**Kick-off: F-type vacuum wafer fork**

Equipment developers and laboratories want a fork to try in their own wafer-handling robots before they order the ceramic one for live wafers. We supply the trial fork. An outside ceramic shop will later make the same shape. Expect about 100 a year, made to order and sold direct. It is a premium product: a sure grip matters more than price.

F-type means one straight long edge, with fingers on the other side only. Nothing may stand out past the tail on the straight side.

**Wafer:** SEMI M1, 100 mm across, 0.525 mm thick, 10 g, moved at up to 3 g. The robot supplies vacuum at 0.6 bar below ambient. A wafer may lie 2 mm off its place, with its flat turned any way, and must still be gripped clear of the holder. Spread the grip over at least 50 by 30 mm, cover no more than 35% of the wafer's back, and don't scratch it.

**Room:** 95 mm out from the holder and 55 mm wide. The empty fork enters cassettes of 4.76 mm pitch and needs 0.5 mm clear above and below.

**Robot's holder:** it takes a tail 22 mm wide and clamps the first 18 mm. Two opposed keys, 6 mm long, reach 1 mm into the tail's sides, centred 9.5 mm from its end. Midway between them, an O-ring of 4 mm bore and 1 mm section seals against the fork's back and brings the vacuum.

**Strength and mass:** the far end may sink 0.1 mm at most with a wafer at rest. It must survive an accidental 3 N push there. The ceramic fork may weigh 30 g at most.

We are a small prototype shop. We have no kiln, and at this volume no dedicated tooling will be paid for. If a target can't be met on the trial fork, say so and by how much.

The designer's answer:

**What the wafer asks for**

The wafer is light. At 3 g it pulls with 0.01 kg × 9.81 × 3 = 0.29 N. Grip is by friction on a smooth, hard face, so I assume a coefficient of only 0.2. That calls for at least 1.5 N of suction.

Bare holes don't give this. Thirty-six holes of 0.8 mm open 18 mm² to the wafer, and at 60 kPa that is 1.1 N, or 0.22 N sideways. So I join the holes with shallow grooves in the face. Grooves 1.2 mm wide, two along the spine and one along each finger, open about 280 mm². That gives 17 N of suction and 3.4 N of sideways hold, over ten times the need.

**Spine, fingers and the 35% limit**

A plain 22 mm spine can't spread the grip over 30 mm, so something must reach out sideways. A plate filled in between the outer fingers would do it, but would cover about 40% of the wafer's back. Three separate fingers, 10 mm wide and 26 mm long at 23 mm pitch, bring that to about 2,500 of 7,850 mm², or 32%. Two fingers might also serve; nothing in the memo settles the count. The suction pattern measures 62 by 37 mm between its outer hole centres, on a fork 102 mm long and 48 mm wide.

I place the wafer's rim 5 mm from the holder's jaws, with its centre 73 mm from the tail end. Set down 2 mm off, it still clears the jaws by 3 mm. The groove ends farthest from the centre lie 42.7 mm out. A 32.5 mm flat comes in to 47.3 mm, so with the 2 mm error the wafer still laps the grooves by about 2.5 mm. The grooves stop short of every edge. The narrowest sealing land, at the straight edge, is 2.25 mm inside the edge radius.

**Getting the air to the tail**

The wafer can't cover a groove that runs on into the holder, so the air must travel inside the plate. One way is to mill channels in a metal plate and bond a cover over them. Aluminium would also be stiff enough. But that makes two pieces, with a joint that can leak along every passage, and it would show little about a ceramic fork with its passages formed in one piece. Printing closes the passages as it forms them and needs no tooling, so I print the body whole.

The passages are 2 mm wide and 0.8 mm high. Two mains run under the spine's grooves and meet in a bend at the port. A branch under each finger's groove crosses both mains. These crossings form loops, so a block in one main, away from the crossings, doesn't cut off a finger. Every passage ends at a hole, which leaves no blind pocket to trap liquid resin.

**How thick**

The cassette leaves 4.76 − 0.525 = 4.235 mm between wafers, so with 0.5 mm clear on both sides the plate may be 3.2 mm thick. In alumina that thickness would weigh about 33 g, over the limit.

The lower bound comes from the push. The weak section is the first finger's centre line, where a branch hollows nearly the whole spine and four holes pierce the front skin. A push of 3 N acts there on a lever of 62.5 mm and gives 188 N·mm. In a 2 mm plate the skins would be 0.5 mm. The section modulus is then about 11 mm³ and the stress 17 MPa, or about 51 MPa at a hole's edge, where it roughly triples. Plain printed resin stands about 45 MPa, and I count on no more from the filled one chosen below.

With skins of 0.8 mm the modulus is about 20 mm³ and the peak about 28 MPa. The stack is then 0.8 skin, 0.8 passage, 0.8 skin and 0.2 groove, which makes 2.6 mm.

**Two materials, one shape**

For live wafers the right material is alumina: stiff, hard and clean. We can't fire it, so the forks we make are vat-printed resin, in the same finished sizes. The price is stiffness. The spine's second moment is 22 × 2.6³ / 12 = 32 mm⁴. With plain resin at 2.5 GPa, wafer and own weight would sink the far end by about 0.19 mm at rest and 0.57 mm at 3 g. In alumina, at a cautious 222 GPa, the figures are 0.004 and 0.012 mm. A thicker resin plate doesn't rescue it: at the full 3.2 mm it still sinks about 0.11 mm. A stiffer resin does, so the trial fork is printed in a ceramic-filled one of about 10 GPa and 1.65 g/cm³. The wafer's share of the sinking falls from 0.12 to 0.03 mm. The fork's own share falls from 0.07 to 0.025 mm, though it weighs 12 g instead of 8. Together that is 0.055 mm at rest and 0.17 mm at 3 g. Such a resin is more brittle and runs less freely, so the 3 N push and the flushing of the passages have to be tested in it before release.

**What printing asks of the shape**

The body is built from the back up. Bending then runs along the layers, and the suction face comes last, free of support marks. The passage roofs are bridges 2 mm wide, and about 3 mm at the crossings and over the port, so they need no support inside. After curing, the suction face is skimmed flat with a face mill in light cuts.

Outer corners and finger roots have a 3 mm radius, which eases the stress at the roots. The rim of the suction face is rounded to 0.2 mm to spare the wafer; the edges of the grooves and holes are not rounded.

**Tail and holder**

Each notch is 6.5 mm long and 1.5 mm deep, which leaves 0.25 mm at each end of a key and 0.5 mm beyond its tip. The port is 3 mm across. With the tail pushed as far as the keys allow, the port's edge comes 2.1 mm from the O-ring's centre, and the ring seals on a radius of about 2.5 mm. A 0.3 mm chamfer round the back leads the tail in.

The fork has no cable, sensor or moving part. Pump, valve and vacuum switch belong to the robot.

**From printer to robot**

1. Print, then wash.
2. Flush solvent through the end holes of the passages in turn, eight in all, with the other holes covered. Otherwise the flow escapes at the first open holes.
3. Cure, skim the face, round its rim, flush again and dry.
4. Lay the port on the O-ring and the notches on the keys, then clamp lightly and evenly, because the passages run under the jaws.
5. Cover the grooves with a dummy wafer and test for leaks.

In service, a clogged fork is flushed through the same holes, with deionised water instead of solvent.

**Check against the memo**

- Grip at 3 g: met by calculation, 3.4 N against 0.29 N; the friction is to be tested, and so is the seal on the resin face, which I estimate bows by 0.01 mm at 3 g.
- Wafer 2 mm off, flat any way: met, 3 mm from the jaws and 2.5 mm over the grooves.
- Grip area: met, 62 by 37 mm against 50 by 30 mm.
- Cover on the wafer's back: met, 32% against 35%.
- No scratches: to be tested; the rim is rounded, but the groove edges are not, and the skimming may bare hard grains of the resin's filler. If a wafer is marked, those edges need a radius and the face a polish.
- Straight side: met, nothing stands out.
- Room: met, 84 mm of 95 mm out from the jaws and 48 mm of 55 mm wide.
- Cassette: met, 0.82 mm each side against 0.5 mm when centred, and over 0.7 mm with the empty resin fork drooping at 3 g.
- Holder: met, with the play given above.
- Sinking of the far end: met by calculation in the filled resin, 0.055 mm against 0.1 mm. Plain resin would miss it by 0.09 mm.
- Push of 3 N: to be tested in the filled resin; the estimate is 28 MPa against the 45 MPa I count on. It counts the depth of the groove round the holes but not its effect as a notch, which must be added before the fork is released.
- Mass in ceramic: met, as 7.26 cm³ at 3.7 g/cm³ gives 27 g against 30 g. The resin fork weighs about 12 g.
- Volume of 100 a year: no dedicated tooling needed; not costed.

Three weak spots remain. The resin fork is for trials of fit and air, not for a wafer line. The loops that keep a finger supplied also hide a single blocked main from a simple flow test, so a check that finds one has to be worked out before release. And the ceramic version still needs a trial firing.

design.py (build123d, millimetres) builds the pieces and their assembly, and ends with product, the parts list, where each made piece names the folder of its shop programs. Its other words: bodies: what moves as one, the first standing still; joints: a tree, each at 0 in the pose drawn; order: each copy with the way it comes from, and how far; stands: false if it is held, hung or bolted down; mounted: what a wall, door or bench holds; part_of: the larger machine; carries: the load of its use; yearly: how many are made in a year; spec: the ratings, loads, sizes and flows of such a product; drives: what moves each axis; tools: tool points with their payload.

FILE: design.py
"""A one-piece wafer fork whose air passages are printed into it.

X runs along the spine from the tail end, Y toward the fingertips, Z from the back to the suction face.
All sizes are those of the finished piece.
"""
from build123d import *


# Spine and fingers
LENGTH = 102
SPINE_W = 22
FINGERS = 3
FINGER_W = 10
FINGER_L = 26
FINGER_PITCH = 23
FIRST_FINGER_X = 39.5
CORNER_R = 3
FACE_EDGE_R = 0.2  # keeps the rim from scratching a wafer
BACK_CHAMFER = 0.3  # leads the tail into the host's holder

# Notches for the two keys of the host's holder
NOTCH_X = 9.5
NOTCH_L = 6.5
NOTCH_DEPTH = 1.5
NOTCH_R = 0.3
CLAMP_L = 18  # the holder's jaws cover this much of the tail, 5 past the keys and the O-ring

# Place of the wafer: set down 2 off, with its flat turned any way, it clears the jaws by 3 and laps the grooves by 2.5
WAFER_D = 100  # SEMI M1, 0.525 thick
WAFER_GAP = 5  # from the jaws to its rim

# Suction face: two rows along the spine, and a column along each finger
HOLE_D = 0.8
HOLE_PITCH = 5.3
COLUMN_HOLES = 8
STEPS_BETWEEN_FINGERS = 3
ROW_START_X = 33
ROW_END_X = 95
GROOVE_W = 1.2
GROOVE_DEPTH = 0.2

# Air passages inside the plate
SKIN = 0.8  # under each passage, and between it and its groove
PASSAGE_W = 2
PASSAGE_H = 0.8
PORT_D = 3  # in the back, and the print's drain; stays inside the holder's O-ring 4 x 1 wherever the keys let the tail lie
THICKNESS = SKIN + PASSAGE_H + SKIN + GROOVE_DEPTH

VACUUM_BAR = 0.6  # below ambient; over 280 mm2 of groove it holds the wafer with 17 N
WAFER_KG = 0.01  # silicon
PEAK_G = 3  # 1.8 MPa at the jaws; a push on the far end may be 22 N in alumina, and 4 N in filled resin if it stands 45 MPa, which is to be tested
# Under the wafer, at rest and at the peak: alumina's far end sinks 0.004 and 0.012, and the grooved face bows 0.001 at most.
# Filled resin's sinks 0.055 and 0.17, and its face bows 0.003 and 0.01: it serves for trials of fit and air, not for a wafer line.

MID_Y = SPINE_W / 2
FINGER_XS = [FIRST_FINGER_X + k * FINGER_PITCH for k in range(FINGERS)]
ROW_YS = [MID_Y - HOLE_PITCH / 2, MID_Y + HOLE_PITCH / 2]
COLUMN_YS = [ROW_YS[0] + (k - 1) * HOLE_PITCH for k in range(COLUMN_HOLES)]
BETWEEN_XS = [x + k * FINGER_PITCH / STEPS_BETWEEN_FINGERS for x in FINGER_XS[:-1] for k in range(1, STEPS_BETWEEN_FINGERS)]
HOLES = [(x, y) for x in FINGER_XS for y in COLUMN_YS] + [(x, y) for x in (ROW_START_X, *BETWEEN_XS, ROW_END_X) for y in ROW_YS]
END_HOLES = [(x, y) for x, y in HOLES if x == ROW_END_X or y in (COLUMN_YS[0], COLUMN_YS[-1])]
ROW_L = ROW_END_X - ROW_START_X
ROW_MID_X = ROW_START_X + ROW_L / 2
COLUMN_L = COLUMN_YS[-1] - COLUMN_YS[0]
COLUMN_MID_Y = COLUMN_YS[0] + COLUMN_L / 2
PASSAGE_Z = SKIN + PASSAGE_H / 2
WAFER_CENTRE = [CLAMP_L + WAFER_GAP + WAFER_D / 2, COLUMN_MID_Y, THICKNESS]


def groove_form(length):
    """A round-bottomed groove along X with ball ends, sunk into the face z = 0."""
    radius = GROOVE_W**2 / (8 * GROOVE_DEPTH) + GROOVE_DEPTH / 2
    centre_z = radius - GROOVE_DEPTH
    with BuildPart() as form:
        with BuildSketch(Plane.XY.offset(centre_z)):
            SlotCenterToCenter(length, 2 * radius)
            split(bisect_by=Plane.XZ)
        revolve(axis=Axis((0, 0, centre_z), (1, 0, 0)))
    return form.part


def make_chuck_body():
    row_groove, column_groove = groove_form(ROW_L), groove_form(COLUMN_L)
    with BuildPart() as body:
        # Plate: spine, fingers and notched tail
        with BuildSketch() as outline:
            Rectangle(LENGTH, SPINE_W, align=Align.MIN)
            with Locations(*[(x, SPINE_W) for x in FINGER_XS]):
                Rectangle(FINGER_W, FINGER_L, align=(Align.CENTER, Align.MIN))
            fillet(outline.vertices(), CORNER_R)
            with Locations((NOTCH_X, 0), (NOTCH_X, SPINE_W)):
                RectangleRounded(NOTCH_L, 2 * NOTCH_DEPTH, NOTCH_R, mode=Mode.SUBTRACT)
        extrude(amount=THICKNESS)
        fillet(body.edges().group_by(Axis.Z)[-1], FACE_EDGE_R)
        chamfer(body.edges().group_by(Axis.Z)[0], BACK_CHAMFER)

        # Two mains that meet in a bend at the port, and a branch into each finger
        with BuildSketch(Plane.XY.offset(SKIN)):
            with BuildLine(mode=Mode.PRIVATE) as mains:
                near, far = [(NOTCH_X + HOLE_PITCH / 2, y) for y in ROW_YS]
                Line((ROW_END_X, ROW_YS[0]), near)
                ThreePointArc(near, (NOTCH_X, MID_Y), far)
                Line(far, (ROW_END_X, ROW_YS[1]))
            SlotArc(mains.wire(), PASSAGE_W)
            with Locations(*[(x, COLUMN_MID_Y) for x in FINGER_XS]):
                SlotCenterToCenter(COLUMN_L, PASSAGE_W, rotation=90)
        extrude(amount=PASSAGE_H, mode=Mode.SUBTRACT)

        # Vacuum port through the back skin, between the notches
        with BuildSketch():
            with Locations((NOTCH_X, MID_Y)):
                Circle(PORT_D / 2)
        extrude(amount=SKIN + PASSAGE_H, mode=Mode.SUBTRACT)

        # Suction holes through the front skin; each passage is flushed through the one at its end, with the others covered
        with Locations(*[(x, y, THICKNESS) for x, y in HOLES]):
            Hole(HOLE_D / 2, depth=THICKNESS - PASSAGE_Z)

        # Face grooves, which spread the vacuum under the wafer
        with Locations(*[(ROW_MID_X, y, THICKNESS) for y in ROW_YS]):
            add(row_groove, mode=Mode.SUBTRACT)
        with Locations(*[(x, COLUMN_MID_Y, THICKNESS) for x in FINGER_XS]):
            add(column_groove, rotation=(0, 0, 90), mode=Mode.SUBTRACT)
    return body.part


if __name__ == "__main__":
    assembly = Compound(children=[
        Location((0, 0, 0)) * make_chuck_body(),  # Chuck body-1
    ])

product = {
    "name": "Trial vacuum wafer fork",
    "yearly": 100,  # estimate: made to order for equipment trials and laboratories
    "part_of": "wafer-handling robot",
    "stands": False,
    "mounted": ["Chuck body-1"],  # the host clamps only CLAMP_L of the tail, and the rest overhangs
    "pieces": {
        "Chuck body": {"folder": "chuck_body", "material": "resin", "finish": "#e2dfda plastic"},  # ceramic-filled, about 10 GPa
    },
    "bodies": {"chuck": ["Chuck body-1"]},
    # The axes, the holder, the valve and the vacuum switch are the host robot's.
    "joints": [],
    "drives": [],
    "tools": [{"on": "Chuck body-1", "at": WAFER_CENTRE, "payload_kg": WAFER_KG}],
    "order": [{"put": ["Chuck body-1"]}],
    "carries": [{"on": ["Chuck body-1"], "newtons": WAFER_KG * 9.81 * PEAK_G}],
    "spec": {
        "size": [LENGTH, SPINE_W + FINGER_L, THICKNESS],
        "grams": 12,  # in filled resin; 27 in alumina
        # From the last hole of every passage to the port
        "flows": [
            {"of": "air", "bar": -VACUUM_BAR, "in": [x, y, THICKNESS - GROOVE_DEPTH - SKIN / 2], "out": [NOTCH_X, MID_Y, SKIN / 2], "bore": HOLE_D}
            for x, y in END_HOLES
        ],
    },
}
